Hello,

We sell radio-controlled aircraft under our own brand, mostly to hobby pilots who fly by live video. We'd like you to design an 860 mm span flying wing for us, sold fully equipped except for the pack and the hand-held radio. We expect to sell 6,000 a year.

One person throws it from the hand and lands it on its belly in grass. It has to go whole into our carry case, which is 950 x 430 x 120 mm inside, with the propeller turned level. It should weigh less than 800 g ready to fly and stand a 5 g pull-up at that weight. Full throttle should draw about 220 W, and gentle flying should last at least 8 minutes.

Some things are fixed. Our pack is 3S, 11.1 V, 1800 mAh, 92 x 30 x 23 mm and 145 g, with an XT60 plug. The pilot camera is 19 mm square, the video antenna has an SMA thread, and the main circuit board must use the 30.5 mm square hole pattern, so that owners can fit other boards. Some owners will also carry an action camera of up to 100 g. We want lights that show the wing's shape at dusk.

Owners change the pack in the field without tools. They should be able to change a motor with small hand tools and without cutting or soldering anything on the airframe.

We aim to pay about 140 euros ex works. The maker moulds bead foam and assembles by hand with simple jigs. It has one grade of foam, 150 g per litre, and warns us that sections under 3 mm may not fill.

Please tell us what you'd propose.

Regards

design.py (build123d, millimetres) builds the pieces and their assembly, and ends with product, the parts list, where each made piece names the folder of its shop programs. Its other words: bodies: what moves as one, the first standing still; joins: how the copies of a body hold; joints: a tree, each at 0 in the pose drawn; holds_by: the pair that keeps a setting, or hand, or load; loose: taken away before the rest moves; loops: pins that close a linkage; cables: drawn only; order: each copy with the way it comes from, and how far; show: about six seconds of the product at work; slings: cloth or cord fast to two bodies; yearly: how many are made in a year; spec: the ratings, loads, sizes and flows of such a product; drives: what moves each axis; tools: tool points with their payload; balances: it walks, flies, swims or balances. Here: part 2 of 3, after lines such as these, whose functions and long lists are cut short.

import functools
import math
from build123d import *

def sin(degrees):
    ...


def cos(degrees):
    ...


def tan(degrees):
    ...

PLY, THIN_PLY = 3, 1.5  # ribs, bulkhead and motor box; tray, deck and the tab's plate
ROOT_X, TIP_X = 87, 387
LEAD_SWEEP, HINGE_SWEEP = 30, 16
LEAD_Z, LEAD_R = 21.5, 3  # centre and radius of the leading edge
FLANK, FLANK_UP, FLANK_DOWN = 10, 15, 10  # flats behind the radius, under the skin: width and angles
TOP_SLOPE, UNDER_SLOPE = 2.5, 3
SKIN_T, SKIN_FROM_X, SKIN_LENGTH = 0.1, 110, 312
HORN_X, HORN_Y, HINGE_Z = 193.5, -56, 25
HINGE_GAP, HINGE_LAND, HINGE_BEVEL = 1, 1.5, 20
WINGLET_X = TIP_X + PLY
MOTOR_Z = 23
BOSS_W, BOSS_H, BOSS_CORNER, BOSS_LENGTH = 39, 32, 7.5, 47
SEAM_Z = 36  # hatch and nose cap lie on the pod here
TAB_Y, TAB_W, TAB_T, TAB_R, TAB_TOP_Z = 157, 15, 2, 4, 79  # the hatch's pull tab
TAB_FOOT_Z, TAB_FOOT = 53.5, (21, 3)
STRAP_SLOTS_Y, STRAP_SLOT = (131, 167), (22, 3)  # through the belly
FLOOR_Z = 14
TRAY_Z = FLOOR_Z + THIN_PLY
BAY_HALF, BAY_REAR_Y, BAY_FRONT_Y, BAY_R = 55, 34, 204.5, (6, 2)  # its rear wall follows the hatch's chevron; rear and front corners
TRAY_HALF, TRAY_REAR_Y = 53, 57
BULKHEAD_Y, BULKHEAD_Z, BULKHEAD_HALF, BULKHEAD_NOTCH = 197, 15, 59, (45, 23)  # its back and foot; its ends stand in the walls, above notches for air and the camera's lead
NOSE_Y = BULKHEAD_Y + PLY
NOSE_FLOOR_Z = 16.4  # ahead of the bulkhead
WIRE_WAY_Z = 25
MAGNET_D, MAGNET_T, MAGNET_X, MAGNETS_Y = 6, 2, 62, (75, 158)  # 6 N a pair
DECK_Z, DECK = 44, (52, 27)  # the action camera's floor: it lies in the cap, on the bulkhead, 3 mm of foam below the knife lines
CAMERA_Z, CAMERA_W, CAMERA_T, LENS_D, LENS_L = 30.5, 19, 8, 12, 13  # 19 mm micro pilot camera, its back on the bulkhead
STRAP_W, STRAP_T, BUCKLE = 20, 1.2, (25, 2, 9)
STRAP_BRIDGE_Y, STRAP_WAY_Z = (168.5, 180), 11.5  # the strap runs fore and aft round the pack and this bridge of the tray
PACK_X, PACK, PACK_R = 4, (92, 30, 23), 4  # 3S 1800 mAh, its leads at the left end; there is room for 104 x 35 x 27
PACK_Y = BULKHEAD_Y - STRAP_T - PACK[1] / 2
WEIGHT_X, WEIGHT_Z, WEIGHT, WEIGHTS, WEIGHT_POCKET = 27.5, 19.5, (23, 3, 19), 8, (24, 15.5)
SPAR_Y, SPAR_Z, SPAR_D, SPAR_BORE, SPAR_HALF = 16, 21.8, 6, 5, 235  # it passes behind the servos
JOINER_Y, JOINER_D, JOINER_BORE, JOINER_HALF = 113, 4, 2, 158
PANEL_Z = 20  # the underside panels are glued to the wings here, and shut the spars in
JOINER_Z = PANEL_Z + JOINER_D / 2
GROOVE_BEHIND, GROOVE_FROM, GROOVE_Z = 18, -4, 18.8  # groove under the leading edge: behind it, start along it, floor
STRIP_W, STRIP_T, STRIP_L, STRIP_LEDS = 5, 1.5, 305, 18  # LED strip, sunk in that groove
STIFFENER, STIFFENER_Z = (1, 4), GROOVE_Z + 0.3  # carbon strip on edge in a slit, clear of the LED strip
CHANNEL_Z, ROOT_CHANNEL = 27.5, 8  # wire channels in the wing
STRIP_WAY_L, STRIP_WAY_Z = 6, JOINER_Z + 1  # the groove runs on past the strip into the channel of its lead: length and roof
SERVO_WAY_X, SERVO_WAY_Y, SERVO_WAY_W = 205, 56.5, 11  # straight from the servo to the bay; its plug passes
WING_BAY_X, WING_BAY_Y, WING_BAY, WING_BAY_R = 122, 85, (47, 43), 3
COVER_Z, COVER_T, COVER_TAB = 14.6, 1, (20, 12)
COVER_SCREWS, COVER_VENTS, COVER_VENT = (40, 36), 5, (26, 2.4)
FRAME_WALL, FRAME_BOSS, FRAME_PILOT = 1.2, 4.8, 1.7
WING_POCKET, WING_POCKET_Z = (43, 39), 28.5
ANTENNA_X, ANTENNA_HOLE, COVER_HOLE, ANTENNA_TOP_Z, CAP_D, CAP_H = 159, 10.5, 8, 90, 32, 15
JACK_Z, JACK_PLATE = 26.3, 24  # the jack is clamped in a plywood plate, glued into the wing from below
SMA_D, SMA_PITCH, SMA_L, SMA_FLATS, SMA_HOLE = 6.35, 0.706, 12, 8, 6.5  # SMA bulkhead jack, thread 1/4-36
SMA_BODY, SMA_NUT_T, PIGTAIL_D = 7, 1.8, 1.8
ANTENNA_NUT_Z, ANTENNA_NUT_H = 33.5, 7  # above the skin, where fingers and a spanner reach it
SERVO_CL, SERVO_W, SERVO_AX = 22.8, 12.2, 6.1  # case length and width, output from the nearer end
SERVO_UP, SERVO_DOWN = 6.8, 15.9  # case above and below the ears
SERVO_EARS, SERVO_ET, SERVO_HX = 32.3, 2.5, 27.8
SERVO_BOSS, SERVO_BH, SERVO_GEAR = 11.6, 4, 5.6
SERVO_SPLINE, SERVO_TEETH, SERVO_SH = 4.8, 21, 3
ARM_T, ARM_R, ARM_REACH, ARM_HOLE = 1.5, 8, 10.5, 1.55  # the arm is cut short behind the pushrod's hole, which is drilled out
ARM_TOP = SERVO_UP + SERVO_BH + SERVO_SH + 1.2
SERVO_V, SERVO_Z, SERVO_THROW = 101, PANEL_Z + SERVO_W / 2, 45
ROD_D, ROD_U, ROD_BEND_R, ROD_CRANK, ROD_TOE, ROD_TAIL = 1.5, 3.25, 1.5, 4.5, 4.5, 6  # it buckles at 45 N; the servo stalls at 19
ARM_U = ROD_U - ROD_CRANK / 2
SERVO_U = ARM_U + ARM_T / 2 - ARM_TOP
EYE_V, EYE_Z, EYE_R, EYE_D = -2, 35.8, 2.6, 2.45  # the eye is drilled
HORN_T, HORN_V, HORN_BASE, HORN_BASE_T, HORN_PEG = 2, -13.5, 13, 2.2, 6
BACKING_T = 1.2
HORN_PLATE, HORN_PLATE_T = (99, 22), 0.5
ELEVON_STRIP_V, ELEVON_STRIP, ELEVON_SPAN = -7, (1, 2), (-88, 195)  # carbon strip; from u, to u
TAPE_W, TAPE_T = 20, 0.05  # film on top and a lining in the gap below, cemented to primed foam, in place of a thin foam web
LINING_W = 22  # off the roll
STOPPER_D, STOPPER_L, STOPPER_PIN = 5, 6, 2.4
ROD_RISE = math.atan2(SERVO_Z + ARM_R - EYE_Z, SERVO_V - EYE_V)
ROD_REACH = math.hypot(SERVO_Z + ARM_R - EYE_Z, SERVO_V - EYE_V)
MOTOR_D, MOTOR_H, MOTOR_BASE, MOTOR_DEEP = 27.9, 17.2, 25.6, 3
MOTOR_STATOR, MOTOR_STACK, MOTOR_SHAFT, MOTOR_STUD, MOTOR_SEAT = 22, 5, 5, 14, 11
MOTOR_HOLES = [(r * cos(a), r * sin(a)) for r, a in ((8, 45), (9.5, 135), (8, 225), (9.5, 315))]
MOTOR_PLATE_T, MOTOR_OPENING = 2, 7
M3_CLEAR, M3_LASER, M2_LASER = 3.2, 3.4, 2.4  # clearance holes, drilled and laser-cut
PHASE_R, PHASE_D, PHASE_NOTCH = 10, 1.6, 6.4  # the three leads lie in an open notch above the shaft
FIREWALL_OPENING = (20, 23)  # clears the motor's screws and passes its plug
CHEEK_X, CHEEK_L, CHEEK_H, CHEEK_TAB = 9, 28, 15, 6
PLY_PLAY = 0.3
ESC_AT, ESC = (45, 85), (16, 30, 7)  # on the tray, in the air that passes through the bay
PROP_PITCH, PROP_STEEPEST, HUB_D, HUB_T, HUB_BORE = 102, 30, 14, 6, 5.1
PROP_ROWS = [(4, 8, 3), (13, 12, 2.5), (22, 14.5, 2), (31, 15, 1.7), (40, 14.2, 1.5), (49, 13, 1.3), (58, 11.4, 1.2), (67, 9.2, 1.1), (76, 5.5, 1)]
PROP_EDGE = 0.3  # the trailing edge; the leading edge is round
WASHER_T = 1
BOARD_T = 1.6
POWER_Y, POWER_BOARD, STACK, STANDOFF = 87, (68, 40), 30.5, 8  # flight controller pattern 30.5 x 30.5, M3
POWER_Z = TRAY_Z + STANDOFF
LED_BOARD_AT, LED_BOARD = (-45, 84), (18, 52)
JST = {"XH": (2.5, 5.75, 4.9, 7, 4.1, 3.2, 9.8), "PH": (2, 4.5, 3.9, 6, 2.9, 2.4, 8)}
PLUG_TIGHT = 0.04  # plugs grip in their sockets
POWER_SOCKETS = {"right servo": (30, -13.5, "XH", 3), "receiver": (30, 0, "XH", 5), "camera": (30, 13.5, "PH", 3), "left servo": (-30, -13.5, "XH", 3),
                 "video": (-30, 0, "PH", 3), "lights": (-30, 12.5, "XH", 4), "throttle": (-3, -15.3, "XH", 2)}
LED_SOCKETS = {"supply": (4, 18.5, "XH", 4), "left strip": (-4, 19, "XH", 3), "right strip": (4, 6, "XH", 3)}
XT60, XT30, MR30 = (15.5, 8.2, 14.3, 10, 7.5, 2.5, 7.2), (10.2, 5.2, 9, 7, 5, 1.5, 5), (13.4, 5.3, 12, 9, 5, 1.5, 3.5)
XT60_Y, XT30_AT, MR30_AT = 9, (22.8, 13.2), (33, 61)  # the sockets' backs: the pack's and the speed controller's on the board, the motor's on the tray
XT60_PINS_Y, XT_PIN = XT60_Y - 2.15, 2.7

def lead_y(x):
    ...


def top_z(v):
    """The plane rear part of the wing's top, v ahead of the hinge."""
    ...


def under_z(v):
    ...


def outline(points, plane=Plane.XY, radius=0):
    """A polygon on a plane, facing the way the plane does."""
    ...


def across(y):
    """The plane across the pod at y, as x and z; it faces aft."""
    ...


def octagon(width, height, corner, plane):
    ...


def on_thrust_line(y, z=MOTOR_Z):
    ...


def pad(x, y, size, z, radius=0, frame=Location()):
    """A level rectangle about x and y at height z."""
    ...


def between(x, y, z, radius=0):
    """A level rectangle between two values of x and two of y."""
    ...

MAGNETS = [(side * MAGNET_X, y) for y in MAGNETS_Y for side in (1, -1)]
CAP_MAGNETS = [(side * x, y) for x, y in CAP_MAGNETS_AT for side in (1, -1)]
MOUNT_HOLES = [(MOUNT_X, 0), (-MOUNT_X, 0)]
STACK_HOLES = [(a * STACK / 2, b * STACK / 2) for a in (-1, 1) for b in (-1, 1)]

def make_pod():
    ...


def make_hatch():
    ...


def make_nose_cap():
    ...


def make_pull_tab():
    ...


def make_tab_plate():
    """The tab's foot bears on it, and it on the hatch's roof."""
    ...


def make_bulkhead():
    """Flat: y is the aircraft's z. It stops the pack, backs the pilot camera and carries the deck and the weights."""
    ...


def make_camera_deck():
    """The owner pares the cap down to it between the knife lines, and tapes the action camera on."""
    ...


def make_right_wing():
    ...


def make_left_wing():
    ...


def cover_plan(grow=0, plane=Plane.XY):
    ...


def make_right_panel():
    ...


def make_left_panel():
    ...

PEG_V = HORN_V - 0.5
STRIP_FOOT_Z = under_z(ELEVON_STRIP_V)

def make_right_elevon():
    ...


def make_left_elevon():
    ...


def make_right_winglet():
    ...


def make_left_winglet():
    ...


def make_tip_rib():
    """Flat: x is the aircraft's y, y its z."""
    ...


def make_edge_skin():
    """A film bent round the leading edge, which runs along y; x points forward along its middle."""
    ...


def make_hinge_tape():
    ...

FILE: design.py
def lining_path():
    """The lining's face on the foam, as v and z: under the wing, up its bevel to the hinge, down the elevon's, and under it."""
    apex = HINGE_Z - HINGE_LAND + HINGE_GAP / 2 / tan(HINGE_BEVEL)
    heels = [side * (apex - under_z(0)) / (1 / tan(HINGE_BEVEL) - side * tan(UNDER_SLOPE)) for side in (1, -1)]
    under = lambda v: (v, under_z(v))
    back = (LINING_W - (heels[0] - heels[1]) / sin(HINGE_BEVEL)) / 2
    return [under(heels[0] + back), under(heels[0]), (0, apex), under(heels[1]), under(heels[1] - back)]


def make_hinge_lining():
    """x is v and z the aircraft's z. It meets the top tape in the gap, so that neither can peel."""
    foam = [Vector(p) for p in lining_path()]
    normals = [Vector((a - b).Y, (b - a).X).normalized() for a, b in zip(foam, foam[1:])]
    free = [p + (m + n) * (TAPE_T / (1 + m.dot(n))) for p, m, n in zip(foam, [normals[0], *normals], [*normals, normals[-1]])]
    with BuildPart() as lining:
        with BuildSketch(Plane.XZ):
            with BuildLine():
                Polyline(*foam, *free[::-1], close=True)
            make_face()
        extrude(amount=(ELEVON_SPAN[1] - ELEVON_SPAN[0]) / 2, both=True)
    return lining.part


def make_jack_plate():
    with BuildPart() as plate:
        extrude(pad(0, 0, (JACK_PLATE, JACK_PLATE), 0, 2), amount=PLY)
        Cylinder(SMA_HOLE / 2, 3 * PLY, mode=Mode.SUBTRACT)
    return plate.part


COVER_HOLES = [(a * COVER_SCREWS[0] / 2, b * COVER_SCREWS[1] / 2) for a in (-1, 1) for b in (-1, 1)]
FRAME_H = PANEL_Z - COVER_Z - COVER_T


def make_bay_frame():
    """It lines the panel's window, backs the cover and takes its screws."""
    with BuildPart() as frame:
        extrude(cover_plan(), amount=FRAME_H, taper=0.5)
        with BuildSketch() as opening:
            Rectangle(*[size - 2 * FRAME_WALL for size in WING_BAY])
            with Locations((WING_BAY[0] / 2, 0)):
                Rectangle(2 * (COVER_TAB[0] - FRAME_WALL), COVER_TAB[1] - 2 * FRAME_WALL)
            with GridLocations(COVER_SCREWS[0] + FRAME_BOSS, COVER_SCREWS[1] + FRAME_BOSS, 2, 2):
                Rectangle(2 * FRAME_BOSS, 2 * FRAME_BOSS, mode=Mode.SUBTRACT)
            fillet(opening.vertices(), 1)
        extrude(amount=FRAME_H, taper=-0.5, mode=Mode.SUBTRACT)
        with BuildSketch():
            with Locations(*COVER_HOLES):
                Circle(FRAME_PILOT / 2 - 0.03)
        extrude(amount=FRAME_H, taper=-0.6, mode=Mode.SUBTRACT)
    return frame.part


def make_bay_cover():
    with BuildPart() as cover:
        extrude(cover_plan(), amount=COVER_T)
        with BuildSketch():
            with GridLocations(1, 2.2 * COVER_VENT[1], 1, COVER_VENTS):
                SlotOverall(*COVER_VENT)
            with Locations(*COVER_HOLES):
                Circle(1.25)
            with Locations((ANTENNA_X - WING_BAY_X, 0)):
                Circle(COVER_HOLE / 2)
        extrude(amount=COVER_T, mode=Mode.SUBTRACT)
    return cover.part


# ---- Linkage


def make_horn_plate():
    with BuildPart() as plate:
        extrude(pad(0, 0, HORN_PLATE[::-1], 0, 1.5), amount=HORN_PLATE_T)
        extrude(pad(PEG_V + (HORN_PLATE[1] + HINGE_GAP) / 2, 0, (HORN_PEG + 0.6, HORN_T + 0.3), 0), amount=HORN_PLATE_T, mode=Mode.SUBTRACT)
    return plate.part


def make_horn():
    """Lying as moulded: x is v, y is the aircraft's z, z runs along the hinge."""
    front, rear, half = HORN_V + HORN_BASE / 2, HORN_V - HORN_BASE / 2, HORN_T / 2
    foot = under_z(PEG_V) - BACKING_T
    base = lambda z, thick, short: outline([(rear + short, top_z(rear) + TAPE_T + abs(z) * 0.01), (front - short, top_z(front) + TAPE_T + abs(z) * 0.01), (front - short, top_z(front) + thick), (rear + short, top_z(rear) + thick)], Plane.XY.offset(z))
    with BuildPart() as horn:
        with BuildSketch(Plane.XY.offset(-half)):
            add(outline([(rear + 0.5, top_z(rear) + 1), (front - 0.5, top_z(front) + 1), (EYE_V + EYE_R * cos(25), EYE_Z - EYE_R * sin(25)), (EYE_V - EYE_R * sin(45), EYE_Z + EYE_R * cos(45))]))
            add(outline([(PEG_V - HORN_PEG / 2, top_z(PEG_V) + 1.5), (PEG_V - HORN_PEG / 2, foot + 0.6), (PEG_V - HORN_PEG / 2 + 0.6, foot), (PEG_V + HORN_PEG / 2 - 0.6, foot), (PEG_V + HORN_PEG / 2, foot + 0.6), (PEG_V + HORN_PEG / 2, top_z(PEG_V) + 1.5)]))
            with Locations((EYE_V, EYE_Z)):
                Circle(EYE_R)
                Circle(EYE_D / 2, mode=Mode.SUBTRACT)
        extrude(amount=HORN_T)
        loft([base(-HORN_BASE / 2, 1, 0.3), base(0, HORN_BASE_T, 0), base(HORN_BASE / 2, 1, 0.3)], ruled=True)
    return horn.part


def make_horn_backing():
    with BuildPart() as backing:
        extrude(pad(0, 0, (HORN_BASE, HORN_BASE), 0, 2), amount=BACKING_T, taper=2)
        extrude(pad(0, 0, (HORN_PEG + 0.3, HORN_T + 0.25), 0), amount=BACKING_T, mode=Mode.SUBTRACT)
    return backing.part


def make_pushrod():
    """The Z-bend lies along z, in the servo arm; the rod runs aft along -x."""
    with BuildPart() as rod:
        with BuildLine() as path:
            FilletPolyline((ROD_TOE, 0, -ROD_CRANK / 2), (0, 0, -ROD_CRANK / 2), (0, 0, ROD_CRANK / 2), (-ROD_REACH - ROD_TAIL, 0, ROD_CRANK / 2), radius=ROD_BEND_R)
        with BuildSketch(Plane.YZ.offset(ROD_TOE)):
            with Locations((0, -ROD_CRANK / 2)):
                Circle(ROD_D / 2)
        sweep(path=path.line)
    return rod.part


STOPPER_U = HORN_T / 2 + 0.1  # its shoulder
STOPPER_NECK = HORN_T + 0.2


def make_stopper():
    """A bought linkage stopper: a pin through the horn, a cross hole for the rod, an M3 hole for the set screw."""
    with BuildPart() as stopper:
        with BuildSketch(Plane.XZ):
            Polygon((0, STOPPER_L), (0, -STOPPER_NECK - 2.4), (1, -STOPPER_NECK - 2.4), (1, -STOPPER_NECK), (STOPPER_PIN / 2, -STOPPER_NECK), (STOPPER_PIN / 2, 0), (STOPPER_D / 2, 0),
                    (STOPPER_D / 2, STOPPER_L - 0.3), (STOPPER_D / 2 - 0.3, STOPPER_L), align=None)
        revolve(axis=Axis.Z)
        with Locations((0, 0, ROD_U - STOPPER_U + 0.1)):
            Cylinder(ROD_D / 2 + 0.1, STOPPER_D + 1, rotation=(0, 90, 0), mode=Mode.SUBTRACT)
        with Locations((0, 0, ROD_U - STOPPER_U - 0.1)):
            Cylinder(1.5, STOPPER_L, align=(Align.CENTER, Align.CENTER, Align.MIN), mode=Mode.SUBTRACT)
    return stopper.part


def make_servo_case():
    middle = SERVO_AX - SERVO_CL / 2
    with BuildPart() as case:
        extrude(pad(middle, 0, (SERVO_CL, SERVO_W), -SERVO_DOWN, 0.6), amount=SERVO_UP + SERVO_DOWN)
        for z in (3.6, -10.2):  # seams between lid, middle and floor
            with BuildSketch(Plane(Pos(middle, 0, z))):
                Rectangle(SERVO_CL + 1, SERVO_W + 1)
                Rectangle(SERVO_CL - 0.5, SERVO_W - 0.5, mode=Mode.SUBTRACT)
            extrude(amount=0.25, mode=Mode.SUBTRACT)
        with BuildSketch(Plane(Pos(middle, 0))):
            RectangleRounded(SERVO_EARS, SERVO_W, 1)
            with GridLocations(SERVO_HX, 1, 2, 1):
                Circle(1, mode=Mode.SUBTRACT)
        extrude(amount=SERVO_ET)
        with BuildSketch(Plane.XY.offset(SERVO_UP)):
            Circle(SERVO_BOSS / 2)
            with Locations((-SERVO_BOSS / 2 - 0.8, 0)):
                Circle(SERVO_GEAR / 2)
        extrude(amount=SERVO_BH)
        with Locations((0, 0, SERVO_UP + SERVO_BH)):
            Hole(SERVO_SPLINE / 2 + 0.1, 2)
    return case.part


def make_servo_output():
    low, top = SERVO_UP + SERVO_BH - 2, SERVO_UP + SERVO_BH + SERVO_SH
    with BuildPart() as output:
        with Locations((0, 0, (low + top) / 2)):
            Cylinder(SERVO_SPLINE / 2, top - low)
        with Locations((0, 0, top - SERVO_SH / 2 + 0.2)):
            with PolarLocations(SERVO_SPLINE / 2, SERVO_TEETH):
                Box(0.5, 0.3, SERVO_SH - 0.4, mode=Mode.SUBTRACT)
    return output.part


def make_servo_arm():
    low = SERVO_UP + SERVO_BH + 0.5
    with BuildPart() as arm:
        with Locations((0, 0, (low + ARM_TOP) / 2)):
            Cylinder(SERVO_SPLINE / 2 + 1.2, ARM_TOP - low)
        with BuildSketch(Plane.XY.offset(ARM_TOP - ARM_T)):
            add(outline([(0, -2.7), (ARM_REACH - 2, -2), (ARM_REACH - 2, 2), (0, 2.7)]))
            with Locations((ARM_REACH - 2, 0)):
                Circle(2)
            with Locations((ARM_R, 0)):
                Circle(ARM_HOLE / 2, mode=Mode.SUBTRACT)
        extrude(amount=ARM_T)
        with Locations((0, 0, low + (SERVO_SH - 0.5) / 2)):
            Cylinder(SERVO_SPLINE / 2 + 0.03, SERVO_SH - 0.5, mode=Mode.SUBTRACT)
        with Locations((0, 0, ARM_TOP + 0.5)):
            Cylinder(1.8, 1)  # the arm's screw
        with Locations((0, 0, ARM_TOP + 1)):
            Box(2.4, 0.5, 1.2, mode=Mode.SUBTRACT)
            Box(0.5, 2.4, 1.2, mode=Mode.SUBTRACT)
    return arm.part


# ---- Propeller drive. Its pieces lie with z aft along the shaft and y up.


def mount_plan():
    """The outline of motor plate and firewall, with the holes for the two screws that join them."""
    with BuildSketch() as plan:
        add(octagon(BOSS_W, BOSS_H, BOSS_CORNER, Plane.XY))
        fillet(plan.vertices(), 2)
        with Locations(*MOUNT_HOLES):
            Circle(M2_LASER / 2, mode=Mode.SUBTRACT)
    return plan.sketch


def make_motor_plate():
    with BuildPart() as plate:
        with BuildSketch():
            add(mount_plan())
            Circle(MOTOR_OPENING / 2, mode=Mode.SUBTRACT)
            with Locations(*MOTOR_HOLES):
                Circle(M3_LASER / 2, mode=Mode.SUBTRACT)
            with Locations((0, PHASE_R - PHASE_D * 0.75)):
                RectangleRounded(PHASE_NOTCH, BOSS_H, 1, align=(Align.CENTER, Align.MIN), mode=Mode.SUBTRACT)
        extrude(amount=MOTOR_PLATE_T)
    return plate.part


def make_firewall():
    with BuildPart() as firewall:
        with BuildSketch():
            add(mount_plan())
            RectangleRounded(*FIREWALL_OPENING, 3, mode=Mode.SUBTRACT)
            Rectangle(2 * (CHEEK_X + PLY) + PLY_PLAY, CHEEK_TAB + PLY_PLAY, mode=Mode.SUBTRACT)
        extrude(amount=PLY)
    return firewall.part


def make_cheek():
    """Flat: x is the aircraft's y. The main spar passes through it and pins the motor box."""
    tab, half = CHEEK_TAB / 2, CHEEK_H / 2
    with BuildPart() as cheek:
        with BuildSketch() as shape:
            add(outline([(0, tab), (0, -tab), (PLY, -tab), (PLY, -half), (CHEEK_L, -half), (CHEEK_L, half), (PLY, half), (PLY, tab)]))
            fillet(shape.vertices().group_by(Axis.X)[-1], 4)
            with Locations((SPAR_Y, SPAR_Z - MOTOR_Z)):
                Circle((SPAR_D + PLY_PLAY) / 2, mode=Mode.SUBTRACT)
        extrude(amount=PLY)
    return cheek.part


def make_motor_base():
    with BuildPart() as base:
        with BuildSketch():
            Circle(MOTOR_BASE / 2)
            with PolarLocations(MOTOR_BASE / 2, 4):
                Circle(4.6, mode=Mode.SUBTRACT)  # open between the four arms
            with Locations(*MOTOR_HOLES):
                Circle(1.5, mode=Mode.SUBTRACT)
        extrude(amount=MOTOR_DEEP)
        with Locations((0, 0, (MOTOR_H - 3) / 2)):
            Cylinder(MOTOR_STATOR * 0.2, MOTOR_H - 3)  # tube with the two ball bearings, which carries the stator
        Cylinder(MOTOR_STATOR * 0.1 + 0.1, 3 * MOTOR_H, mode=Mode.SUBTRACT)
    return base.part


def make_motor_stator():
    with BuildPart() as stator:
        with Locations((0, 0, (MOTOR_DEEP + MOTOR_H - 2.4) / 2)):
            Cylinder(MOTOR_STATOR / 2, MOTOR_STACK)  # the steel teeth's tips
            Cylinder(MOTOR_STATOR / 2 - 1, MOTOR_H - 3.8 - MOTOR_DEEP)  # the coils stand out at both ends
            Cylinder(MOTOR_STATOR * 0.2, MOTOR_H, mode=Mode.SUBTRACT)
            with PolarLocations(MOTOR_STATOR * 0.42, 12, 15):
                Box(MOTOR_STATOR * 0.3, MOTOR_STATOR * 0.04, MOTOR_H, mode=Mode.SUBTRACT)  # between twelve coils
    return stator.part


def make_motor_bell():
    with BuildPart() as bell:
        with BuildSketch(Plane.XY.offset(MOTOR_DEEP + 0.5)):
            Circle(MOTOR_D / 2)
            Circle(MOTOR_D / 2 - 1, mode=Mode.SUBTRACT)
        extrude(amount=MOTOR_H - MOTOR_DEEP - 1.5)
        with Locations((0, 0, (MOTOR_DEEP + MOTOR_H - 2.4) / 2)):
            with PolarLocations(MOTOR_STATOR / 2 + 0.25 + 0.9, 14):
                Box(1.8, 4, MOTOR_STACK + 1)  # magnets
        with BuildSketch(Plane.XY.offset(MOTOR_H - 2.5)):
            Circle(MOTOR_D / 2)
            with PolarLocations(10, 12, 15):
                Circle(1.7, mode=Mode.SUBTRACT)  # air holes
        extrude(amount=1.5)
        chamfer(bell.edges().group_by(Axis.Z)[-1].sort_by(SortBy.LENGTH)[-1], 0.8)
        with Locations((0, 0, MOTOR_H - 1.25)):
            Cylinder(MOTOR_SEAT / 2, 2.5)
        with Locations((0, 0, MOTOR_H / 2)):
            Cylinder(MOTOR_STATOR * 0.1, MOTOR_H - 1)  # shaft in the bearings
        with Locations((0, 0, MOTOR_H + MOTOR_STUD / 2)):
            Cylinder(MOTOR_SHAFT / 2, MOTOR_STUD)
        chamfer(bell.edges().group_by(Axis.Z)[-1], 0.5)
    return bell.part


def blade_edges(radius, chord):
    """Leading and trailing edge of the blade along +x at a radius, as y and z. It turns toward +y and pushes toward -z."""
    angle = min(math.degrees(math.atan(PROP_PITCH / (2 * math.pi * radius))), PROP_STEEPEST)
    return [(side * chord / 2 * cos(angle), HUB_T / 2 - side * chord / 2 * sin(angle)) for side in (1, -1)]


def blade_section(radius, chord, thick):
    """A round nose, an arched back and a nearly flat face."""
    (y0, z0), (y1, z1) = blade_edges(radius, chord)
    at = lambda share, lift: (y0 + share * (y1 - y0), z0 + share * (z1 - z0) + lift)
    edge = PROP_EDGE / 2
    with BuildSketch(Plane.YZ.offset(radius)) as section:
        with BuildLine():
            Bezier(at(0, 0), at(0, -0.85 * thick), at(0.55, -0.85 * thick), at(1, -edge))
            Line(at(1, -edge), at(1, edge))
            Bezier(at(1, edge), at(0.5, 0.3 * thick), at(0, 0.5 * thick), at(0, 0))
        make_face()
    return section.sketch


@functools.cache
def make_propeller():
    with BuildPart() as blade:
        loft([blade_section(*row) for row in PROP_ROWS])
    with BuildPart() as propeller:
        with BuildSketch(Plane.XZ):
            Polygon((HUB_BORE / 2, 0), (HUB_D / 2 - 0.1, 0), (HUB_D / 2, HUB_T / 2), (HUB_D / 2 - 0.1, HUB_T), (HUB_BORE / 2, HUB_T), align=None)
        revolve(axis=Axis.Z)
        with PolarLocations(0, 2):
            add(blade.part)
    return propeller.part


# ---- Tray, boards and what the owner fits


def make_tray():
    slot_w, led_x, (bridge_rear, bridge_front) = STRAP_W / 2 + 2, LED_BOARD_AT[0], STRAP_BRIDGE_Y
    with BuildPart() as tray:
        with BuildSketch():
            add(between((-TRAY_HALF, TRAY_HALF), (TRAY_REAR_Y, BULKHEAD_Y - 0.2), 0, 3))
            for y in ((STRAP_SLOTS_Y[1] - STRAP_SLOT[1], bridge_rear), (bridge_front, NOSE_Y)):  # the strap's way round the bridge
                add(between((-slot_w, slot_w), y, 0, 1), mode=Mode.SUBTRACT)
            with Locations(*[(x, POWER_Y + y) for x, y in STACK_HOLES]):
                Circle(M3_LASER / 2, mode=Mode.SUBTRACT)
            with Locations((0, POWER_Y)):
                Circle(STACK / 2 + 1, mode=Mode.SUBTRACT)
            add(between((-TRAY_HALF - 3, led_x + 19), (85, 107.5), 0, 2), mode=Mode.SUBTRACT)  # for the legs of the LED board's sockets
            for x, y in (((-18, 18), (109, 158)), ((24, 48), (118, 152)), ((-48, -24), (118, 152)), ((24, 40), (70, 106)), ((-48, -24), (64, 80)), ((18, 44), (163, 190)), ((-44, -18), (163, 190))):  # lightening
                add(between(x, y, 0, 5), mode=Mode.SUBTRACT)
        extrude(amount=THIN_PLY)
    return tray.part


def make_power_board():
    with BuildPart() as board:
        extrude(pad(0, 0, POWER_BOARD, 0, 2), amount=BOARD_T)
        with Locations(*STACK_HOLES):
            Cylinder(M3_CLEAR / 2, 3 * BOARD_T, mode=Mode.SUBTRACT)
        with Locations(*[at for side in (1, -1) for at in ((side * XT60[-1] / 2, XT60_PINS_Y), (XT30_AT[0], XT30_AT[1] + side * XT30[-1] / 2))]):
            Cylinder(XT_PIN / 2, 3 * BOARD_T, mode=Mode.SUBTRACT)
    return board.part


def make_led_board():
    with BuildPart() as board:
        extrude(pad(0, 0, LED_BOARD, 0, 2), amount=BOARD_T)
    return board.part


def make_standoff():
    with BuildPart() as standoff:
        with BuildSketch():
            RegularPolygon(5.5 / 2, 6, major_radius=False)
            Circle(1.5, mode=Mode.SUBTRACT)
        extrude(amount=STANDOFF)
    return standoff.part


def jst_plug_plan(series, ways, z, tight=0):
    """A JST plug's section, with the two ribs that key it."""
    pitch, _, _, _, width, over, _ = JST[series]
    length = (ways - 1) * pitch + over
    with BuildSketch(Plane.XY.offset(z)) as plan:
        Rectangle(width, length + tight)
        with Locations(*[(width / 2, side * (length / 2 - 1.2)) for side in (1, -1)]):
            Rectangle(1, 0.8)
    return plan.sketch


@functools.cache
def make_socket(series, ways):
    pitch, width, over, height, *_ = JST[series]
    with BuildPart() as socket:
        extrude(pad(0, 0, (width, (ways - 1) * pitch + over), 0), amount=height)
        extrude(jst_plug_plan(series, ways, 2), amount=height, mode=Mode.SUBTRACT)
    return socket.part


@functools.cache
def make_plug(series, ways):
    pitch, _, over, _, width, _, mated = JST[series]
    with BuildPart() as plug:
        extrude(jst_plug_plan(series, ways, 2, PLUG_TIGHT), amount=mated - 3)
        extrude(pad(0, 0, (width, (ways - 1) * pitch + over - 0.1), mated - 1), amount=1)
    return plug.part


def amass_section(kind, z, shrink=0):
    """An AMASS connector's outline, keyed by two cut corners."""
    w, h, c = kind[0] / 2 - shrink, kind[1] / 2 - shrink, kind[5] - shrink / 2
    return outline([(-w, -h), (w - c, -h), (w, c - h), (w, h - c), (w - c, h), (-w, h)], Plane.XY.offset(z))


def make_power_socket(kind):
    """Its back on z = 0; the plug comes from +z."""
    length, _, depth = kind[2:5]
    with BuildPart() as socket:
        extrude(amass_section(kind, 0), amount=length)
        extrude(amass_section(kind, length, 0.9), amount=-depth, mode=Mode.SUBTRACT)
    return socket.part


def make_power_plug(kind):
    length, grip, depth = kind[2:5]
    with BuildPart() as plug:
        extrude(amass_section(kind, length), amount=grip)
        extrude(amass_section(kind, length, 0.9 - PLUG_TIGHT / 2), amount=-depth)
    return plug.part


def make_block(size, radius):
    """A wrapped or cased unit that stands on z = 0."""
    with BuildPart() as block:
        Box(*size, align=(Align.CENTER, Align.CENTER, Align.MIN))
        fillet(block.edges(), radius)
    return block.part


def make_battery():
    """With its balance plug folded onto the left end."""
    with BuildPart() as pack:
        add(make_block(PACK, PACK_R))
        extrude(pad(-PACK[0] / 2 - 2, 4, (4.2, 10.7), PACK_R + 2, 0.5), amount=8)
    return pack.part


def make_strap():
    """Drawn tight through its buckle, round the pack and the tray's bridge."""
    back, front, top = PACK_Y - PACK[1] / 2, PACK_Y + PACK[1] / 2, TRAY_Z + PACK[2]
    with BuildPart() as strap:
        with BuildSketch(Plane.YZ):
            with BuildSketch(mode=Mode.PRIVATE) as held:
                Polygon((back, top), (back, TRAY_Z + 1.5), *[(y, FLOOR_Z) for y in STRAP_BRIDGE_Y], (front - PACK_R - 1, TRAY_Z), (front, TRAY_Z), (front, top), align=None)
                fillet(held.vertices().filter_by(lambda v: v.Y > top - 1 or v.X > front - 1), PACK_R)
            add(offset(held.sketch, STRAP_T, mode=Mode.PRIVATE))
            add(held.sketch, mode=Mode.SUBTRACT)
        extrude(amount=STRAP_W / 2, both=True)
        extrude(pad(0, back - BUCKLE[1] / 2, BUCKLE[:2], top - PACK_R - BUCKLE[2], 0.8), amount=BUCKLE[2])
    return strap.part


def make_camera():
    """Its back on z = 0, looking along z."""
    with BuildPart() as camera:
        extrude(pad(0, 0, (CAMERA_W, CAMERA_W), 0, 2), amount=CAMERA_T)
        with BuildSketch(Plane.XZ):
            front = CAMERA_T + LENS_L
            Polygon((0, CAMERA_T), (LENS_D / 2 - 0.5, CAMERA_T), (LENS_D / 2 - 0.5, front - 5), (LENS_D / 2, front - 5), (LENS_D / 2, front), (LENS_D / 2 - 1.5, front), (3, front - 1), (0, front - 0.6), align=None)
        revolve(axis=Axis.Z)
    return camera.part


RADIO = (30, 22, 7)  # video transmitter and receiver
RADIO_Z = WING_POCKET_Z - RADIO[2]


def make_video_transmitter():
    """Origin under the bay's middle."""
    with BuildPart() as transmitter:
        extrude(pad(0, 0, RADIO[:2], RADIO_Z, 1.5), amount=RADIO[2])
    return transmitter.part


def make_jack():
    """A right-angle SMA bulkhead jack; its shoulder is z = 0, and its pigtail leaves along +x."""
    with BuildPart() as jack:
        extrude(pad(0, 0, (SMA_BODY, SMA_BODY), 0), amount=-SMA_BODY)
        extrude(hex_key(SMA_FLATS, 0), amount=-2)
        add(turned([(0, 0), (SMA_D / 2, 0), (SMA_D / 2, SMA_L - 0.3), (SMA_D / 2 - 0.3, SMA_L), (0, SMA_L)]))
        with Locations((SMA_BODY / 2, 0, -SMA_BODY / 2)):
            Cylinder(PIGTAIL_D / 2 + 0.4, 4, rotation=(0, 90, 0))
    return jack.part


def make_receiver():
    with BuildPart() as receiver:
        extrude(pad(0, 0, RADIO[:2], RADIO_Z, 1.5), amount=RADIO[2])
        with Locations((RADIO[0] / 2, 0, RADIO_Z + 2)):
            Cylinder(0.6, 16, rotation=(0, 90, 0), align=(Align.CENTER, Align.CENTER, Align.MIN))  # aerial
    return receiver.part

def make_antenna():
    neck, skirt, seat = ANTENNA_NUT_Z + ANTENNA_NUT_H, ANTENNA_TOP_Z - CAP_H, JACK_Z + SMA_L
    with BuildPart() as antenna:
        with BuildSketch(Plane.XZ):
            with BuildLine():
                Polyline((CAP_D / 2 - 8, ANTENNA_TOP_Z), (0, ANTENNA_TOP_Z), (0, neck), (2.6, neck),
                         (2.6, 44), (1.4, 50), (1.4, 64), (2.4, 66), (2.6, 70), (5, skirt), (CAP_D / 2 - 1, skirt), (CAP_D / 2, skirt + 1))
                Bezier((CAP_D / 2, skirt + 1), (CAP_D / 2, skirt + 7), (CAP_D / 2 - 3, ANTENNA_TOP_Z), (CAP_D / 2 - 8, ANTENNA_TOP_Z))
            make_face()
        revolve(axis=Axis.Z)
        add(Pos(0, 0, ANTENNA_NUT_Z) * Rot(0, 0, 30) * make_nut(1, SMA_FLATS, ANTENNA_NUT_H))
        with Locations((0, 0, seat)):
            Cylinder(SMA_D / 2, ANTENNA_NUT_H, align=(Align.CENTER, Align.CENTER, Align.MAX), mode=Mode.SUBTRACT)
    return antenna.part


def make_led_strip():
    """Stuck on z = 0, shining down; it runs along y."""
    with BuildPart() as strip:
        extrude(pad(0, 0, (STRIP_W, STRIP_L), 0), amount=-0.5)
        with Locations((0, 0, -STRIP_T / 2)):
            with GridLocations(1, STRIP_L / STRIP_LEDS, 1, STRIP_LEDS):
                Box(3.5, 3.5, STRIP_T)
    return strip.part


def make_tube(diameter, length, inside):
    """Pultruded carbon, along y."""
    with BuildPart() as tube:
        with BuildSketch(Plane.XZ):
            Circle(diameter / 2)
            Circle(inside / 2, mode=Mode.SUBTRACT)
        extrude(amount=length / 2, both=True)
        chamfer(tube.edges().filter_by(GeomType.CIRCLE).group_by(SortBy.RADIUS)[-1], 0.3)
    return tube.part


def make_carbon_strip(section, length):
    """Pultruded, on edge, along y."""
    with BuildPart() as strip:
        extrude(pad(0, 0, (section[0], length), 0), amount=section[1])
    return strip.part


def make_weight():
    """Self-adhesive; it stands on z = 0."""
    with BuildPart() as weight:
        Box(*WEIGHT, align=(Align.CENTER, Align.MIN, Align.MIN))
        fillet(weight.edges().filter_by(Axis.Y), 1.5)
    return weight.part


# ---- Standard parts; a screw's head bears on z = 0


def turned(points):
    with BuildPart() as piece:
        with BuildSketch(Plane.XZ):
            Polygon(*points, align=None)
        revolve(axis=Axis.Z)
    return piece.part


def hex_key(size, z):
    with BuildSketch(Plane.XY.offset(z)) as key:
        RegularPolygon(size / 2, 6, major_radius=False)
    return key.sketch


def make_button_screw(length):
    """ISO 7380 M3."""
    with BuildPart() as screw:
        add(turned([(0, -length), (1.15, -length), (1.5, 0.35 - length), (1.5, 0), (2.85, 0), (2.85, 0.25), (2.6, 0.66), (1.3, 1.65), (0, 1.65)]))
        extrude(hex_key(2, 1.65), amount=-1, mode=Mode.SUBTRACT)
    return screw.part


def make_mount_screw():
    """ISO 4762 M2 x 8."""
    with BuildPart() as screw:
        add(turned([(0, -8), (0.75, -8), (1, -7.75), (1, 0), (1.9, 0), (1.9, 1.8), (1.75, 2), (0, 2)]))
        extrude(hex_key(1.5, 2), amount=-1.1, mode=Mode.SUBTRACT)
    return screw.part


def make_cover_screw():
    """Pan-head tapping screw 2.2 x 6.5."""
    with BuildPart() as screw:
        add(turned([(0, -6.5), (0.2, -6.5), (1.1, -4.75), (1.1, 0), (2.1, 0), (2.1, 1), (1.4, 1.8), (0, 1.8)]))
        with Locations((0, 0, 1.8)):
            Box(2.2, 0.5, 2, mode=Mode.SUBTRACT)
            Box(0.5, 2.2, 2, mode=Mode.SUBTRACT)
    return screw.part


def make_set_screw():
    """ISO 4026 M3 x 3."""
    with BuildPart() as screw:
        add(turned([(0, -3), (1.15, -3), (1.5, -2.65), (1.5, 0), (0, 0)]))
        extrude(hex_key(1.5, 0), amount=-1.2, mode=Mode.SUBTRACT)
    return screw.part


def make_nut(thread, flats, height, collar=0):
    with BuildPart() as nut:
        extrude(hex_key(flats, 0), amount=height)
        cone = flats * 0.06
        add(turned([(0, 0), (flats / 2, 0), (flats * 0.6, cone), (flats * 0.6, height - cone), (flats / 2, height), (0, height)]), mode=Mode.INTERSECT)
        if collar:
            add(turned([(0, height), (flats * 0.47, height), (flats * 0.4, height + collar), (0, height + collar)]))
        Cylinder(thread / 2, 4 * height, mode=Mode.SUBTRACT)
    return nut.part


def make_washer():
    """ISO 7089 M5."""
    return turned([(2.65, 0), (5, 0), (5, WASHER_T), (2.65, WASHER_T)])


def make_magnet():
    r = MAGNET_D / 2
    return turned([(0, 0), (r - 0.15, 0), (r, 0.2), (r, MAGNET_T - 0.2), (r - 0.15, MAGNET_T), (0, MAGNET_T)])


# ---- Places

SIDES = {"right": 1, "left": -1}
U, V, UP = Vector(cos(HINGE_SWEEP), -sin(HINGE_SWEEP), 0), Vector(sin(HINGE_SWEEP), cos(HINGE_SWEEP), 0), Vector(0, 0, 1)
ALONG_ROD = V * math.cos(ROD_RISE) + UP * math.sin(ROD_RISE)
ALONG_LEAD, OFF_LEAD = Vector(cos(LEAD_SWEEP), -sin(LEAD_SWEEP), 0), Vector(sin(LEAD_SWEEP), cos(LEAD_SWEEP), 0)


def sided(side, point):
    x, y, z = point
    return Vector(side * x, y, z)


def place(side, at, x_dir=(1, 0, 0), z_dir=(0, 0, 1)):
    """A place on the right wing, or its twin on the left, for a piece that is symmetric across its own y."""
    return Plane(sided(side, at), x_dir=sided(side, x_dir), z_dir=sided(side, z_dir)).location


def at_hinge(u, v, z):
    return Vector(HORN_X, HORN_Y, z) + U * u + V * v


def at_lead(along, behind, z):
    return Vector(SKIN_FROM_X, lead_y(SKIN_FROM_X), z) + ALONG_LEAD * along - OFF_LEAD * behind


def sloped(forward, angle):
    """x forward and z up, on a face that rises forward by an angle."""
    return forward * cos(angle) + UP * sin(angle), UP * cos(angle) - forward * sin(angle)


def pair(*where):
    return [place(side, *where) for side in SIDES.values()]


def on_shaft(y, turn=0):
    return on_thrust_line(y).location * Rot(0, 0, turn)


SERVO_AT, ARM_EYE, HORN_EYE = at_hinge(SERVO_U, SERVO_V, SERVO_Z), at_hinge(ARM_U, SERVO_V, SERVO_Z + ARM_R), at_hinge(0, EYE_V, EYE_Z)
SEAT_Y = -MOTOR_PLATE_T - MOTOR_H
PLATE_V = -(HORN_PLATE[1] + HINGE_GAP) / 2
ELEVON_MIDDLE = sum(ELEVON_SPAN) / 2
POWER_TOP, LED_TOP = POWER_Z + BOARD_T, TRAY_Z + BOARD_T
SOCKETS = {**{name: (Vector(x, POWER_Y + y, POWER_TOP), *kind) for name, (x, y, *kind) in POWER_SOCKETS.items()},
           **{name: (Vector(LED_BOARD_AT[0] + x, LED_BOARD_AT[1] + y, LED_TOP), *kind) for name, (x, y, *kind) in LED_SOCKETS.items()}}
XT60_PLACE = Plane((0, POWER_Y + XT60_Y, POWER_TOP + XT60[1] / 2), x_dir=(1, 0, 0), z_dir=(0, 1, 0)).location
XT30_PLACE = Pos(XT30_AT[0], POWER_Y + XT30_AT[1], POWER_TOP) * Rot(0, 0, 90)
MR30_PLACE = Plane((*MR30_AT, TRAY_Z + MR30[1] / 2), x_dir=(0, 1, 0), z_dir=(-1, 0, 0)).location


def sockets(series, ways):
    return [Pos(at) for at, *kind in SOCKETS.values() if kind == [series, ways]]


if __name__ == "__main__":
    magnet, screw_5, mount_screw, cover_screw = make_magnet(), make_button_screw(5), make_mount_screw(), make_cover_screw()
    rib, skin, tape, frame, cover, cheek = make_tip_rib(), make_edge_skin(), make_hinge_tape(), make_bay_frame(), make_bay_cover(), make_cheek()
    horn_plate, horn, backing, pushrod, stopper = make_horn_plate(), make_horn(), make_horn_backing(), make_pushrod(), make_stopper()
    servo_case, servo_output, servo_arm, set_screw, nut_2 = make_servo_case(), make_servo_output(), make_servo_arm(), make_set_screw(), make_nut(2, 4, 1.6)
    stiffener, elevon_strip = make_carbon_strip(STIFFENER, STRIP_L), make_carbon_strip(ELEVON_STRIP, ELEVON_SPAN[1] - ELEVON_SPAN[0] - 7)
    led_strip, standoff, lining, weight = make_led_strip(), make_standoff(), make_hinge_lining(), make_weight()
    assembly = Compound(children=[
        Pos() * make_pod(),  # Pod-1
        Pos() * make_hatch(),  # Hatch-1
        Pos() * make_nose_cap(),  # Nose cap-1
        place(1, (-TAB_T / 2, TAB_Y, TAB_FOOT_Z), (0, 1, 0), (1, 0, 0)) * make_pull_tab(),  # Pull tab-1
        Pos(0, 0, TAB_FOOT_Z) * make_tab_plate(),  # Tab plate-1
        Pos(0, NOSE_Y - DECK[1] / 2, DECK_Z) * make_camera_deck(),  # Camera deck-1
        across(NOSE_Y).location * make_bulkhead(),  # Bulkhead-1
        *[Pos((-1) ** k * WEIGHT_X, NOSE_Y + k // 2 * WEIGHT[1], WEIGHT_Z) * weight for k in range(WEIGHTS)],  # Trim weight
        *[Pos(x, y, z) * magnet for seats in (MAGNETS, CAP_MAGNETS) for z in (SEAM_Z - MAGNET_T, SEAM_Z) for x, y in seats],  # Magnet
        Pos() * make_right_wing(),  # Right wing-1
        Pos() * make_left_wing(),  # Left wing-1
        Pos() * make_right_panel(),  # Right panel-1
        Pos() * make_left_panel(),  # Left panel-1
        Pos() * make_right_elevon(),  # Right elevon-1
        Pos() * make_left_elevon(),  # Left elevon-1
        Pos() * make_right_winglet(),  # Right winglet-1
        Pos() * make_left_winglet(),  # Left winglet-1
        *[Plane.YZ.offset(x).location * rib for x in (TIP_X, -WINGLET_X)],  # Tip rib
        *[at * skin for at in pair(at_lead(SKIN_LENGTH / 2, LEAD_R, LEAD_Z), *sloped(OFF_LEAD, (FLANK_DOWN - FLANK_UP) / 2))],  # Edge skin
        *[at * tape for at in pair(at_hinge(ELEVON_MIDDLE, 0, HINGE_Z), *sloped(V, TOP_SLOPE))],  # Hinge tape
        *[at * lining for at in pair(at_hinge(ELEVON_MIDDLE, 0, 0), V)],  # Hinge lining
        Pos(0, SPAR_Y, SPAR_Z) * Rot(0, 0, 90) * make_tube(SPAR_D, 2 * SPAR_HALF, SPAR_BORE),  # Main spar-1
        Pos(0, JOINER_Y, JOINER_Z) * Rot(0, 0, 90) * make_tube(JOINER_D, 2 * JOINER_HALF, JOINER_BORE),  # Joiner-1
        *[at * stiffener for at in pair(at_lead(GROOVE_FROM + STRIP_L / 2, GROOVE_BEHIND, STIFFENER_Z), OFF_LEAD)],  # Wing stiffener
        *[at * led_strip for at in pair(at_lead(GROOVE_FROM + STRIP_L / 2, GROOVE_BEHIND, GROOVE_Z), OFF_LEAD)],  # LED strip
        *[at * frame for at in pair((WING_BAY_X, WING_BAY_Y, COVER_Z + COVER_T))],  # Bay frame
        *[at * cover for at in pair((WING_BAY_X, WING_BAY_Y, COVER_Z))],  # Bay cover
        *[at * Pos(x, y) * Rot(180, 0, 0) * cover_screw for at in pair((WING_BAY_X, WING_BAY_Y, COVER_Z)) for x, y in COVER_HOLES],  # Cover screw
        *[at * elevon_strip for at in pair(at_hinge(ELEVON_MIDDLE, ELEVON_STRIP_V, STRIP_FOOT_Z + 0.1), V)],  # Elevon strip
        *[at * Pos(0, 0, -HORN_PLATE_T) * horn_plate for at in pair(at_hinge(0, PLATE_V, top_z(PLATE_V)), *sloped(V, TOP_SLOPE))],  # Horn plate
        *[at * Rot(90, 0, 0) * horn for at in pair(at_hinge(0, 0, 0), V)],  # Horn
        *[at * Rot(180, 0, 0) * backing for at in pair(at_hinge(0, PEG_V, under_z(PEG_V)), *sloped(V, -UNDER_SLOPE))],  # Horn backing
        *[at * servo_case for at in pair(SERVO_AT, V, U)],  # Servo case
        *[at * servo_output for at in pair(SERVO_AT, UP, U)],  # Servo output
        *[at * servo_arm for at in pair(SERVO_AT, UP, U)],  # Servo arm
        *[at * pushrod for at in pair(ARM_EYE, ALONG_ROD, U)],  # Pushrod
        *[at * stopper for at in pair(HORN_EYE + U * STOPPER_U, ALONG_ROD, U)],  # Stopper
        *[at * set_screw for at in pair(HORN_EYE + U * (ROD_U + ROD_D / 2 + 3), ALONG_ROD, U)],  # Set screw
        *[at * nut_2 for at in pair(HORN_EYE + U * (STOPPER_U - STOPPER_NECK), ALONG_ROD, -U)],  # Stopper nut
        on_shaft(0) * make_motor_plate(),  # Motor plate-1
        on_shaft(PLY) * make_firewall(),  # Firewall-1
        *[Plane.YZ.offset(x).location * Pos(0, MOTOR_Z) * cheek for x in (CHEEK_X, -CHEEK_X - PLY)],  # Cheek
        on_shaft(-MOTOR_PLATE_T) * make_motor_base(),  # Motor base-1
        on_shaft(-MOTOR_PLATE_T) * make_motor_stator(),  # Motor stator-1
        on_shaft(-MOTOR_PLATE_T) * make_motor_bell(),  # Motor bell-1
        *[on_shaft(0) * Pos(x, y) * Rot(180, 0, 0) * screw_5 for x, y in MOTOR_HOLES],  # Motor screw
        *[on_shaft(-MOTOR_PLATE_T) * Pos(x, y) * mount_screw for x, y in MOUNT_HOLES],  # Mount screw
        *[on_shaft(PLY) * Pos(x, y) * Rot(180, 0, 0) * nut_2 for x, y in MOUNT_HOLES],  # Mount nut
        on_shaft(SEAT_Y) * make_propeller(),  # Propeller-1
        on_shaft(SEAT_Y - HUB_T) * make_washer(),  # Propeller washer-1
        on_shaft(SEAT_Y - HUB_T - WASHER_T) * make_nut(5, 8, 4.7, 1.5),  # Propeller nut-1
        Pos(*ESC_AT, TRAY_Z) * make_block(ESC, 1.5),  # Speed controller-1
        Pos(0, 0, FLOOR_Z) * make_tray(),  # Tray-1
        Pos(0, POWER_Y, POWER_Z) * make_power_board(),  # Power board-1
        *[Pos(x, POWER_Y + y, TRAY_Z) * standoff for x, y in STACK_HOLES],  # Standoff
        *[Pos(x, POWER_Y + y, FLOOR_Z) * Rot(180, 0, 0) * screw_5 for x, y in STACK_HOLES],  # Tray screw
        *[Pos(x, POWER_Y + y, POWER_TOP) * screw_5 for x, y in STACK_HOLES],  # Board screw
        Pos(*LED_BOARD_AT, TRAY_Z) * make_led_board(),  # LED board-1
        *[at * make_socket("XH", 3) for at in sockets("XH", 3)],  # Socket
        *[at * make_plug("XH", 3) for at in sockets("XH", 3)],  # Plug
        *[at * make_socket("XH", 4) for at in sockets("XH", 4)],  # Lights socket
        *[at * make_plug("XH", 4) for at in sockets("XH", 4)],  # Lights plug
        *[at * make_socket("PH", 3) for at in sockets("PH", 3)],  # Video socket
        *[at * make_plug("PH", 3) for at in sockets("PH", 3)],  # Video plug
        sockets("XH", 5)[0] * make_socket("XH", 5),  # Receiver socket-1
        sockets("XH", 5)[0] * make_plug("XH", 5),  # Receiver plug-1
        sockets("XH", 2)[0] * make_socket("XH", 2),  # Throttle socket-1
        sockets("XH", 2)[0] * make_plug("XH", 2),  # Throttle plug-1
        XT60_PLACE * make_power_socket(XT60),  # Battery socket-1
        XT60_PLACE * make_power_plug(XT60),  # Battery plug-1
        XT30_PLACE * make_power_socket(XT30),  # Controller socket-1
        XT30_PLACE * make_power_plug(XT30),  # Controller plug-1
        MR30_PLACE * make_power_socket(MR30),  # Phase socket-1
        MR30_PLACE * make_power_plug(MR30),  # Phase plug-1
        Pos(PACK_X, PACK_Y, TRAY_Z) * make_battery(),  # Battery-1
        Pos() * make_strap(),  # Strap-1
        place(1, (0, NOSE_Y, CAMERA_Z), (1, 0, 0), (0, 1, 0)) * make_camera(),  # Camera-1
        place(-1, (WING_BAY_X, WING_BAY_Y, 0)) * make_video_transmitter(),  # Video transmitter-1
        Pos(-ANTENNA_X, WING_BAY_Y, JACK_Z) * make_jack_plate(),  # Jack plate-1
        Pos(-ANTENNA_X, WING_BAY_Y, JACK_Z) * make_jack(),  # Antenna jack-1
        Pos(-ANTENNA_X, WING_BAY_Y, JACK_Z + PLY) * make_nut(SMA_D, SMA_FLATS, SMA_NUT_T),  # Jack nut-1
        Pos(-ANTENNA_X, WING_BAY_Y) * make_antenna(),  # Antenna-1
        place(1, (WING_BAY_X, WING_BAY_Y, 0)) * make_receiver(),  # Receiver-1
    ])


# ---- The product


def cable(d, finish, *corners):
    """A lead on the airframe: straight between its corners, which are rounded to a little over three diameters."""
    points = [Vector(*p) for p in corners]
    ways = [(b - a).normalized() for a, b in zip(points, points[1:])]
    through = [(points[0], ways[0])]
    for corner, before, after in zip(points[1:], ways, ways[1:]):
        reach = 3.2 * d * tan(before.get_angle(after) / 2)
        through += [(corner - before * reach, before), (corner + after * reach, after)]
    through.append((points[-1], ways[-1]))
    return {"d": d, "finish": finish, "through": [["airframe", list(at), list(way)] for at, way in through]}


FLAT_D, POWER_D, ESC_LEAD_D = 1.2, 3, 2.6
LOOP_Z = POWER_TOP + JST["XH"][-1] + 4.5  # the leads arch over their plugs at this height


def into(name, along=0, z=LOOP_Z):
    """The last corner of a lead, and its end in the plug of that name."""
    at, series, _ = SOCKETS[name]
    return (at.X, at.Y + along, z), (at.X, at.Y + along, at.Z + JST[series][-1])


def wing_leads(name, side):
    start, channel_x, beside = SERVO_AT + U * (4 - SERVO_DOWN) + V * SERVO_AX, ROOT_X + ROOT_CHANNEL / 2, POWER_BOARD[0] / 2 + 6
    servo_y, strip_y, over = SERVO_WAY_Y + 3, WING_BAY_Y + 9, JOINER_Z + JOINER_D / 2 + 1.5
    strip, turn = at_lead(GROOVE_FROM, GROOVE_BEHIND, GROOVE_Z - 0.5), at_lead(GROOVE_FROM - STRIP_WAY_L, GROOVE_BEHIND, JOINER_Z - 1.5)
    mirrored = lambda *points: [sided(side, p) for p in points]
    rise = lambda x, y, z=LOOP_Z: [(x, y, WIRE_WAY_Z), (x, y, z)]
    strip_z = LOOP_Z + 4 if side > 0 else LOOP_Z - 5
    return [
        cable(FLAT_D, "#c8661e plastic", *mirrored(start, start + V * ((servo_y - start.Y) / V.Y), (ROOT_X, servo_y, WIRE_WAY_Z), *rise(beside + 3, 70)), *into(name + " servo")),
        cable(FLAT_D, "white plastic" if side > 0 else "yellow plastic", *mirrored((WING_BAY_X - RADIO[0] / 2, WING_BAY_Y - 3, WIRE_WAY_Z), *rise(beside, WING_BAY_Y - 3)), *into("receiver" if side > 0 else "video")),
        cable(FLAT_D, "green plastic", *mirrored(strip, turn, (turn.X, JOINER_Y + 13, JOINER_Z - 1), (channel_x, JOINER_Y + 4, over), (channel_x, strip_y, over), *rise(BAY_HALF - 5, strip_y, strip_z)),
              *into(name + " strip", z=strip_z)),
    ]


def pack_lead(side, finish):
    """From the pack's left end, round behind it, into the XT60 plug."""
    x, y, z = PACK_X - PACK[0] / 2, PACK_Y - 8, TRAY_Z + PACK[2] / 2 + 2 + side * 2.5
    plug, outer = (XT60_PLACE * Pos(side * XT60[-1] / 2, 0, XT60[2] + XT60[3])).position, 2.5 - BAY_HALF
    return cable(POWER_D, finish, (x, y, z), (outer, y, z), (outer + 1, plug.Y + 20 + side * 2, z), (plug.X, plug.Y + 20 + side * 2, plug.Z), plug)


def controller_lead(side, finish):
    """From the speed controller's front end up and over into the XT30 plug."""
    x, y, z = ESC_AT[0] + side * 3, ESC_AT[1] + ESC[1] / 2, TRAY_Z + ESC[2] / 2
    plug = (XT30_PLACE * Pos(-side * XT30[-1] / 2, 0, XT30[2] + XT30[3])).position
    return cable(ESC_LEAD_D, finish, (x, y, z), (x, y + 8.5, z), (x, y + 8.5, plug.Z + 8.5), plug + UP * 8.5, plug)


def phase_leads(k):
    """From the speed controller's rear end to the MR30 socket, and from its plug through the tunnel, over the spar, to the motor."""
    socket, plug = [(MR30_PLACE * Pos(-k * MR30[-1], 0, z)).position for z in (0, MR30[2] + MR30[3])]
    x, z = ESC_AT[0] + k * MR30[-1], MOTOR_Z + PHASE_R
    return [cable(PHASE_D, "black rubber", (x, ESC_AT[1] - ESC[1] / 2, socket.Z), (x, socket.Y, socket.Z), socket),
            cable(PHASE_D, "black rubber", plug, (k * MR30[-1], plug.Y, plug.Z), (k * 1.8, BAY_REAR_Y + 10, MOTOR_Z), (k * 1.8, PLY + 5, z), (k * 1.8, -MOTOR_PLATE_T - MOTOR_DEEP - 0.8, z))]


POLES, ESC_REAR, GUTTER_X = ((1, "red rubber"), (-1, "black rubber")), ESC_AT[1] - ESC[1] / 2, (TRAY_HALF + BAY_HALF) / 2
# Supply rails:
#   pack 11.1 V (12.6 V full), 3S 1800 mAh 45C: XT60 on 14 AWG to the power board, through a 30 A fuse to its inner planes, 20 A; pulling that plug stops everything
#   the pack has no protection chip: the fuse guards it against a short, the alarm and the speed controller's cut-off against deep discharge; it is taken out to be charged
#   5 V 3 A from the power board, on XH plugs: receiver 0.1 A, two servos 0.7 A each stalled
#   5 V 2 A from the power board, a short-proof rail of its own, on four-way XH plugs to the LED board: that board and the strips 1 A
#   12 V 2 A from the power board, on PH plugs: video transmitter 0.3 A, camera 0.1 A; on 3S this rail follows the pack, and both work down to 7 V
#   board and speed controller also take a 4S pack, with a 5 inch propeller
# Drivers and inputs:
#   motor, rated 27 A: uncapped 20 A, 20,000 rpm, 0.078 N m and 7 N of thrust; capped 18 A and 6.5 N; 30 A speed controller, three 20 AWG phases on an MR30 plug; it is fed by two 16 AWG leads on an XT30 plug
#   throttle: receiver channel 3, through the power board and a two-core lead; the receiver cuts it when the signal is lost
#   servos with their potentiometers: receiver channels 1 and 2, through the power board and a three-core lead each
#   camera: its video runs through the power board to the transmitter, three-core leads, and by a coaxial pigtail to the antenna's jack
#   pack voltage and current: divider, current sensor, controller and buzzer on the power board, which caps the throttle at 220 W from the pack
#   launch: accelerometer on the power board, which holds the motor off until the throw is felt and the hand is clear
#   LED strips: the LED board's controller, a three-core lead and a plug each; its mode button is pressed with the hatch off
# Each flat lead of two to five cores is one cable of its thickness, simplified; only the lights' supply is drawn core by core
cables = [
    *[pack_lead(*pole) for pole in POLES],
    *[controller_lead(*pole) for pole in POLES],
    cable(FLAT_D, "white plastic", (ESC_AT[0] - 6, ESC_REAR, TRAY_Z + 5.5), (ESC_AT[0] - 6, ESC_REAR - 5, TRAY_Z + 5.5), (ESC_AT[0] - 6, ESC_REAR - 5, LOOP_Z), *into("throttle")),
    *[lead for k in (-1, 0, 1) for lead in phase_leads(k)],
    *wing_leads("right", 1),
    *wing_leads("left", -1),
    # The camera's lead passes under the weights, through the bulkhead's notch and beside the tray, below the pack
    cable(FLAT_D, "yellow plastic", (5, NOSE_Y + 2, CAMERA_Z - CAMERA_W / 2), (5, NOSE_Y + 2, NOSE_FLOOR_Z + 0.7), (GUTTER_X - 1, NOSE_Y + 2, NOSE_FLOOR_Z + 0.7), (GUTTER_X - 0.5, BULKHEAD_Y - 2, NOSE_FLOOR_Z + 0.7),
          (GUTTER_X, BULKHEAD_Y - 8, FLOOR_Z + 0.8), (GUTTER_X, JOINER_Y - 1, FLOOR_Z + 0.8), (GUTTER_X - 1, JOINER_Y - 8, WIRE_WAY_Z - 1), (39, POWER_Y + 13, LOOP_Z), *into("camera")),
    *[cable(FLAT_D, finish, *into("lights", k * JST["XH"][0])[::-1], *into("supply", k * JST["XH"][0])) for k, finish in ((-1.5, "black plastic"), (-0.5, "red plastic"), (0.5, "white plastic"))],
    cable(PIGTAIL_D, "#b08050 plastic", (SMA_BODY / 2 + 2 - ANTENNA_X, WING_BAY_Y, JACK_Z - SMA_BODY / 2), (-WING_BAY_X - RADIO[0] / 2, WING_BAY_Y, JACK_Z - SMA_BODY / 2)),
]

FOAM, BLACK = "#4a4a4c plastic", "#1c1c1c plastic"
MOTOR = "brushless outrunner motor 2205, 2300 KV, 3S to 4S, 27 A, shaft 5"
SERVO = "9 g servo with a short arm, plastic gears, 5 V 0.7 A, 0.15 N m"


def made(name, material, finish, **more):
    return {name: {"folder": name.lower().replace(" ", "_"), "material": material, "finish": finish, **more}}


def bought(name, what, material, finish, grams, **more):
    return {name: {"bought": what, "material": material, "finish": finish, "grams": grams, **more}}


def thread(male, d, pitch, start, end):
    return {"male": male, "d": d, "pitch": pitch, "from": list(start), "to": list(end)}


def copies(name, first, last):
    return [f"{name}-{k}" for k in range(first, last + 1)]


def put(names, way=None, travel=40, **more):
    return {"put": [names] if isinstance(names, str) else names, **({"from": list(way), "travel": travel} if way else {}), **more}


ABOVE, BELOW, AHEAD, BEHIND = (0, 0, 1), (0, 0, -1), (0, 1, 0), (0, -1, 0)
WINGS = [(name, side, k, f"{name.capitalize()} wing-1", f"{name.capitalize()} panel-1", f"{name.capitalize()} elevon-1", f"{name.capitalize()} winglet-1") for k, (name, side) in enumerate(SIDES.items(), 1)]
POD_MAGNETS, NOSE_MAGNETS, TRIM = [*copies("Magnet", 1, 4), *copies("Magnet", 9, 12)], copies("Magnet", 13, 16), copies("Trim weight", 1, WEIGHTS)
POWER_SOCKET_COPIES = [*copies("Socket", 1, 2), "Lights socket-1", *copies("Video socket", 1, 2), "Receiver socket-1", "Throttle socket-1", "Battery socket-1", "Controller socket-1"]
LED_SOCKET_COPIES = [*copies("Socket", 3, 4), "Lights socket-2"]
SMALL_PLUGS = [*copies("Plug", 1, 4), *copies("Lights plug", 1, 2), *copies("Video plug", 1, 2), "Receiver plug-1", "Throttle plug-1", "Controller plug-1"]
RADIOS = {"right": "Receiver-1", "left": "Video transmitter-1"}


def wing_steps(name, side, k, wing, panel, elevon, winglet):
    out = sided(side, U)
    return [
        {"group": f"{name} elevon", "steps": [
            put(elevon), put(f"Elevon strip-{k}", BELOW), put(f"Horn plate-{k}", ABOVE), put(f"Hinge tape-{k}", ABOVE), put(f"Horn-{k}", ABOVE), put(f"Horn backing-{k}", BELOW),  # the horn clamps the tape
            put(f"Stopper-{k}", out, 12), put(f"Stopper nut-{k}", -out, 8)]},
        {"group": f"{name} servo", "steps": [put([f"Servo case-{k}", f"Servo output-{k}", f"Servo arm-{k}"]), put(f"Pushrod-{k}", in_place="threaded")]},  # hooked in by its Z-bend
        {"group": f"{name} wing", "steps": [
            put(wing), put(f"Wing stiffener-{k}", BELOW), put(f"LED strip-{k}", BELOW), put(f"Edge skin-{k}", sided(side, OFF_LEAD)), put(f"@{name} servo", ABOVE), *([put("@jack", BELOW)] if side < 0 else []),
            put(panel, BELOW), put(f"Bay frame-{k}", BELOW), put(RADIOS[name], BELOW), put(f"Bay cover-{k}", BELOW), put(copies("Cover screw", 4 * k - 3, 4 * k), BELOW),
            put(f"@{name} elevon", -sided(side, ALONG_ROD)), put(f"Hinge lining-{k}", BELOW), put(f"Set screw-{k}", out, 10),
            put(f"Tip rib-{k}", (side, 0, 0)), put(winglet, (side, 0, 0))]},
    ]


def wing_joints(name, side, k, *_):
    axis = list(sided(side, U) * side)  # a positive turn lowers either elevon
    hinge = lambda joint, on, moves, at, **more: {"name": f"{name} {joint}", "type": "hinge", "on": on, "moves": f"{name} {moves}", "at": list(sided(side, at)), "axis": axis, **more}
    return [
        hinge("servo", "airframe", "servo arm", SERVO_AT, range=[-SERVO_THROW, SERVO_THROW]),
        hinge("pushrod", f"{name} servo arm", "pushrod", ARM_EYE),
        hinge("elevon", "airframe", "elevon", at_hinge(0, 0, HINGE_Z), flexes=f"Hinge tape-{k}"),  # the linkage moves it from 30 up to 34 down
    ]
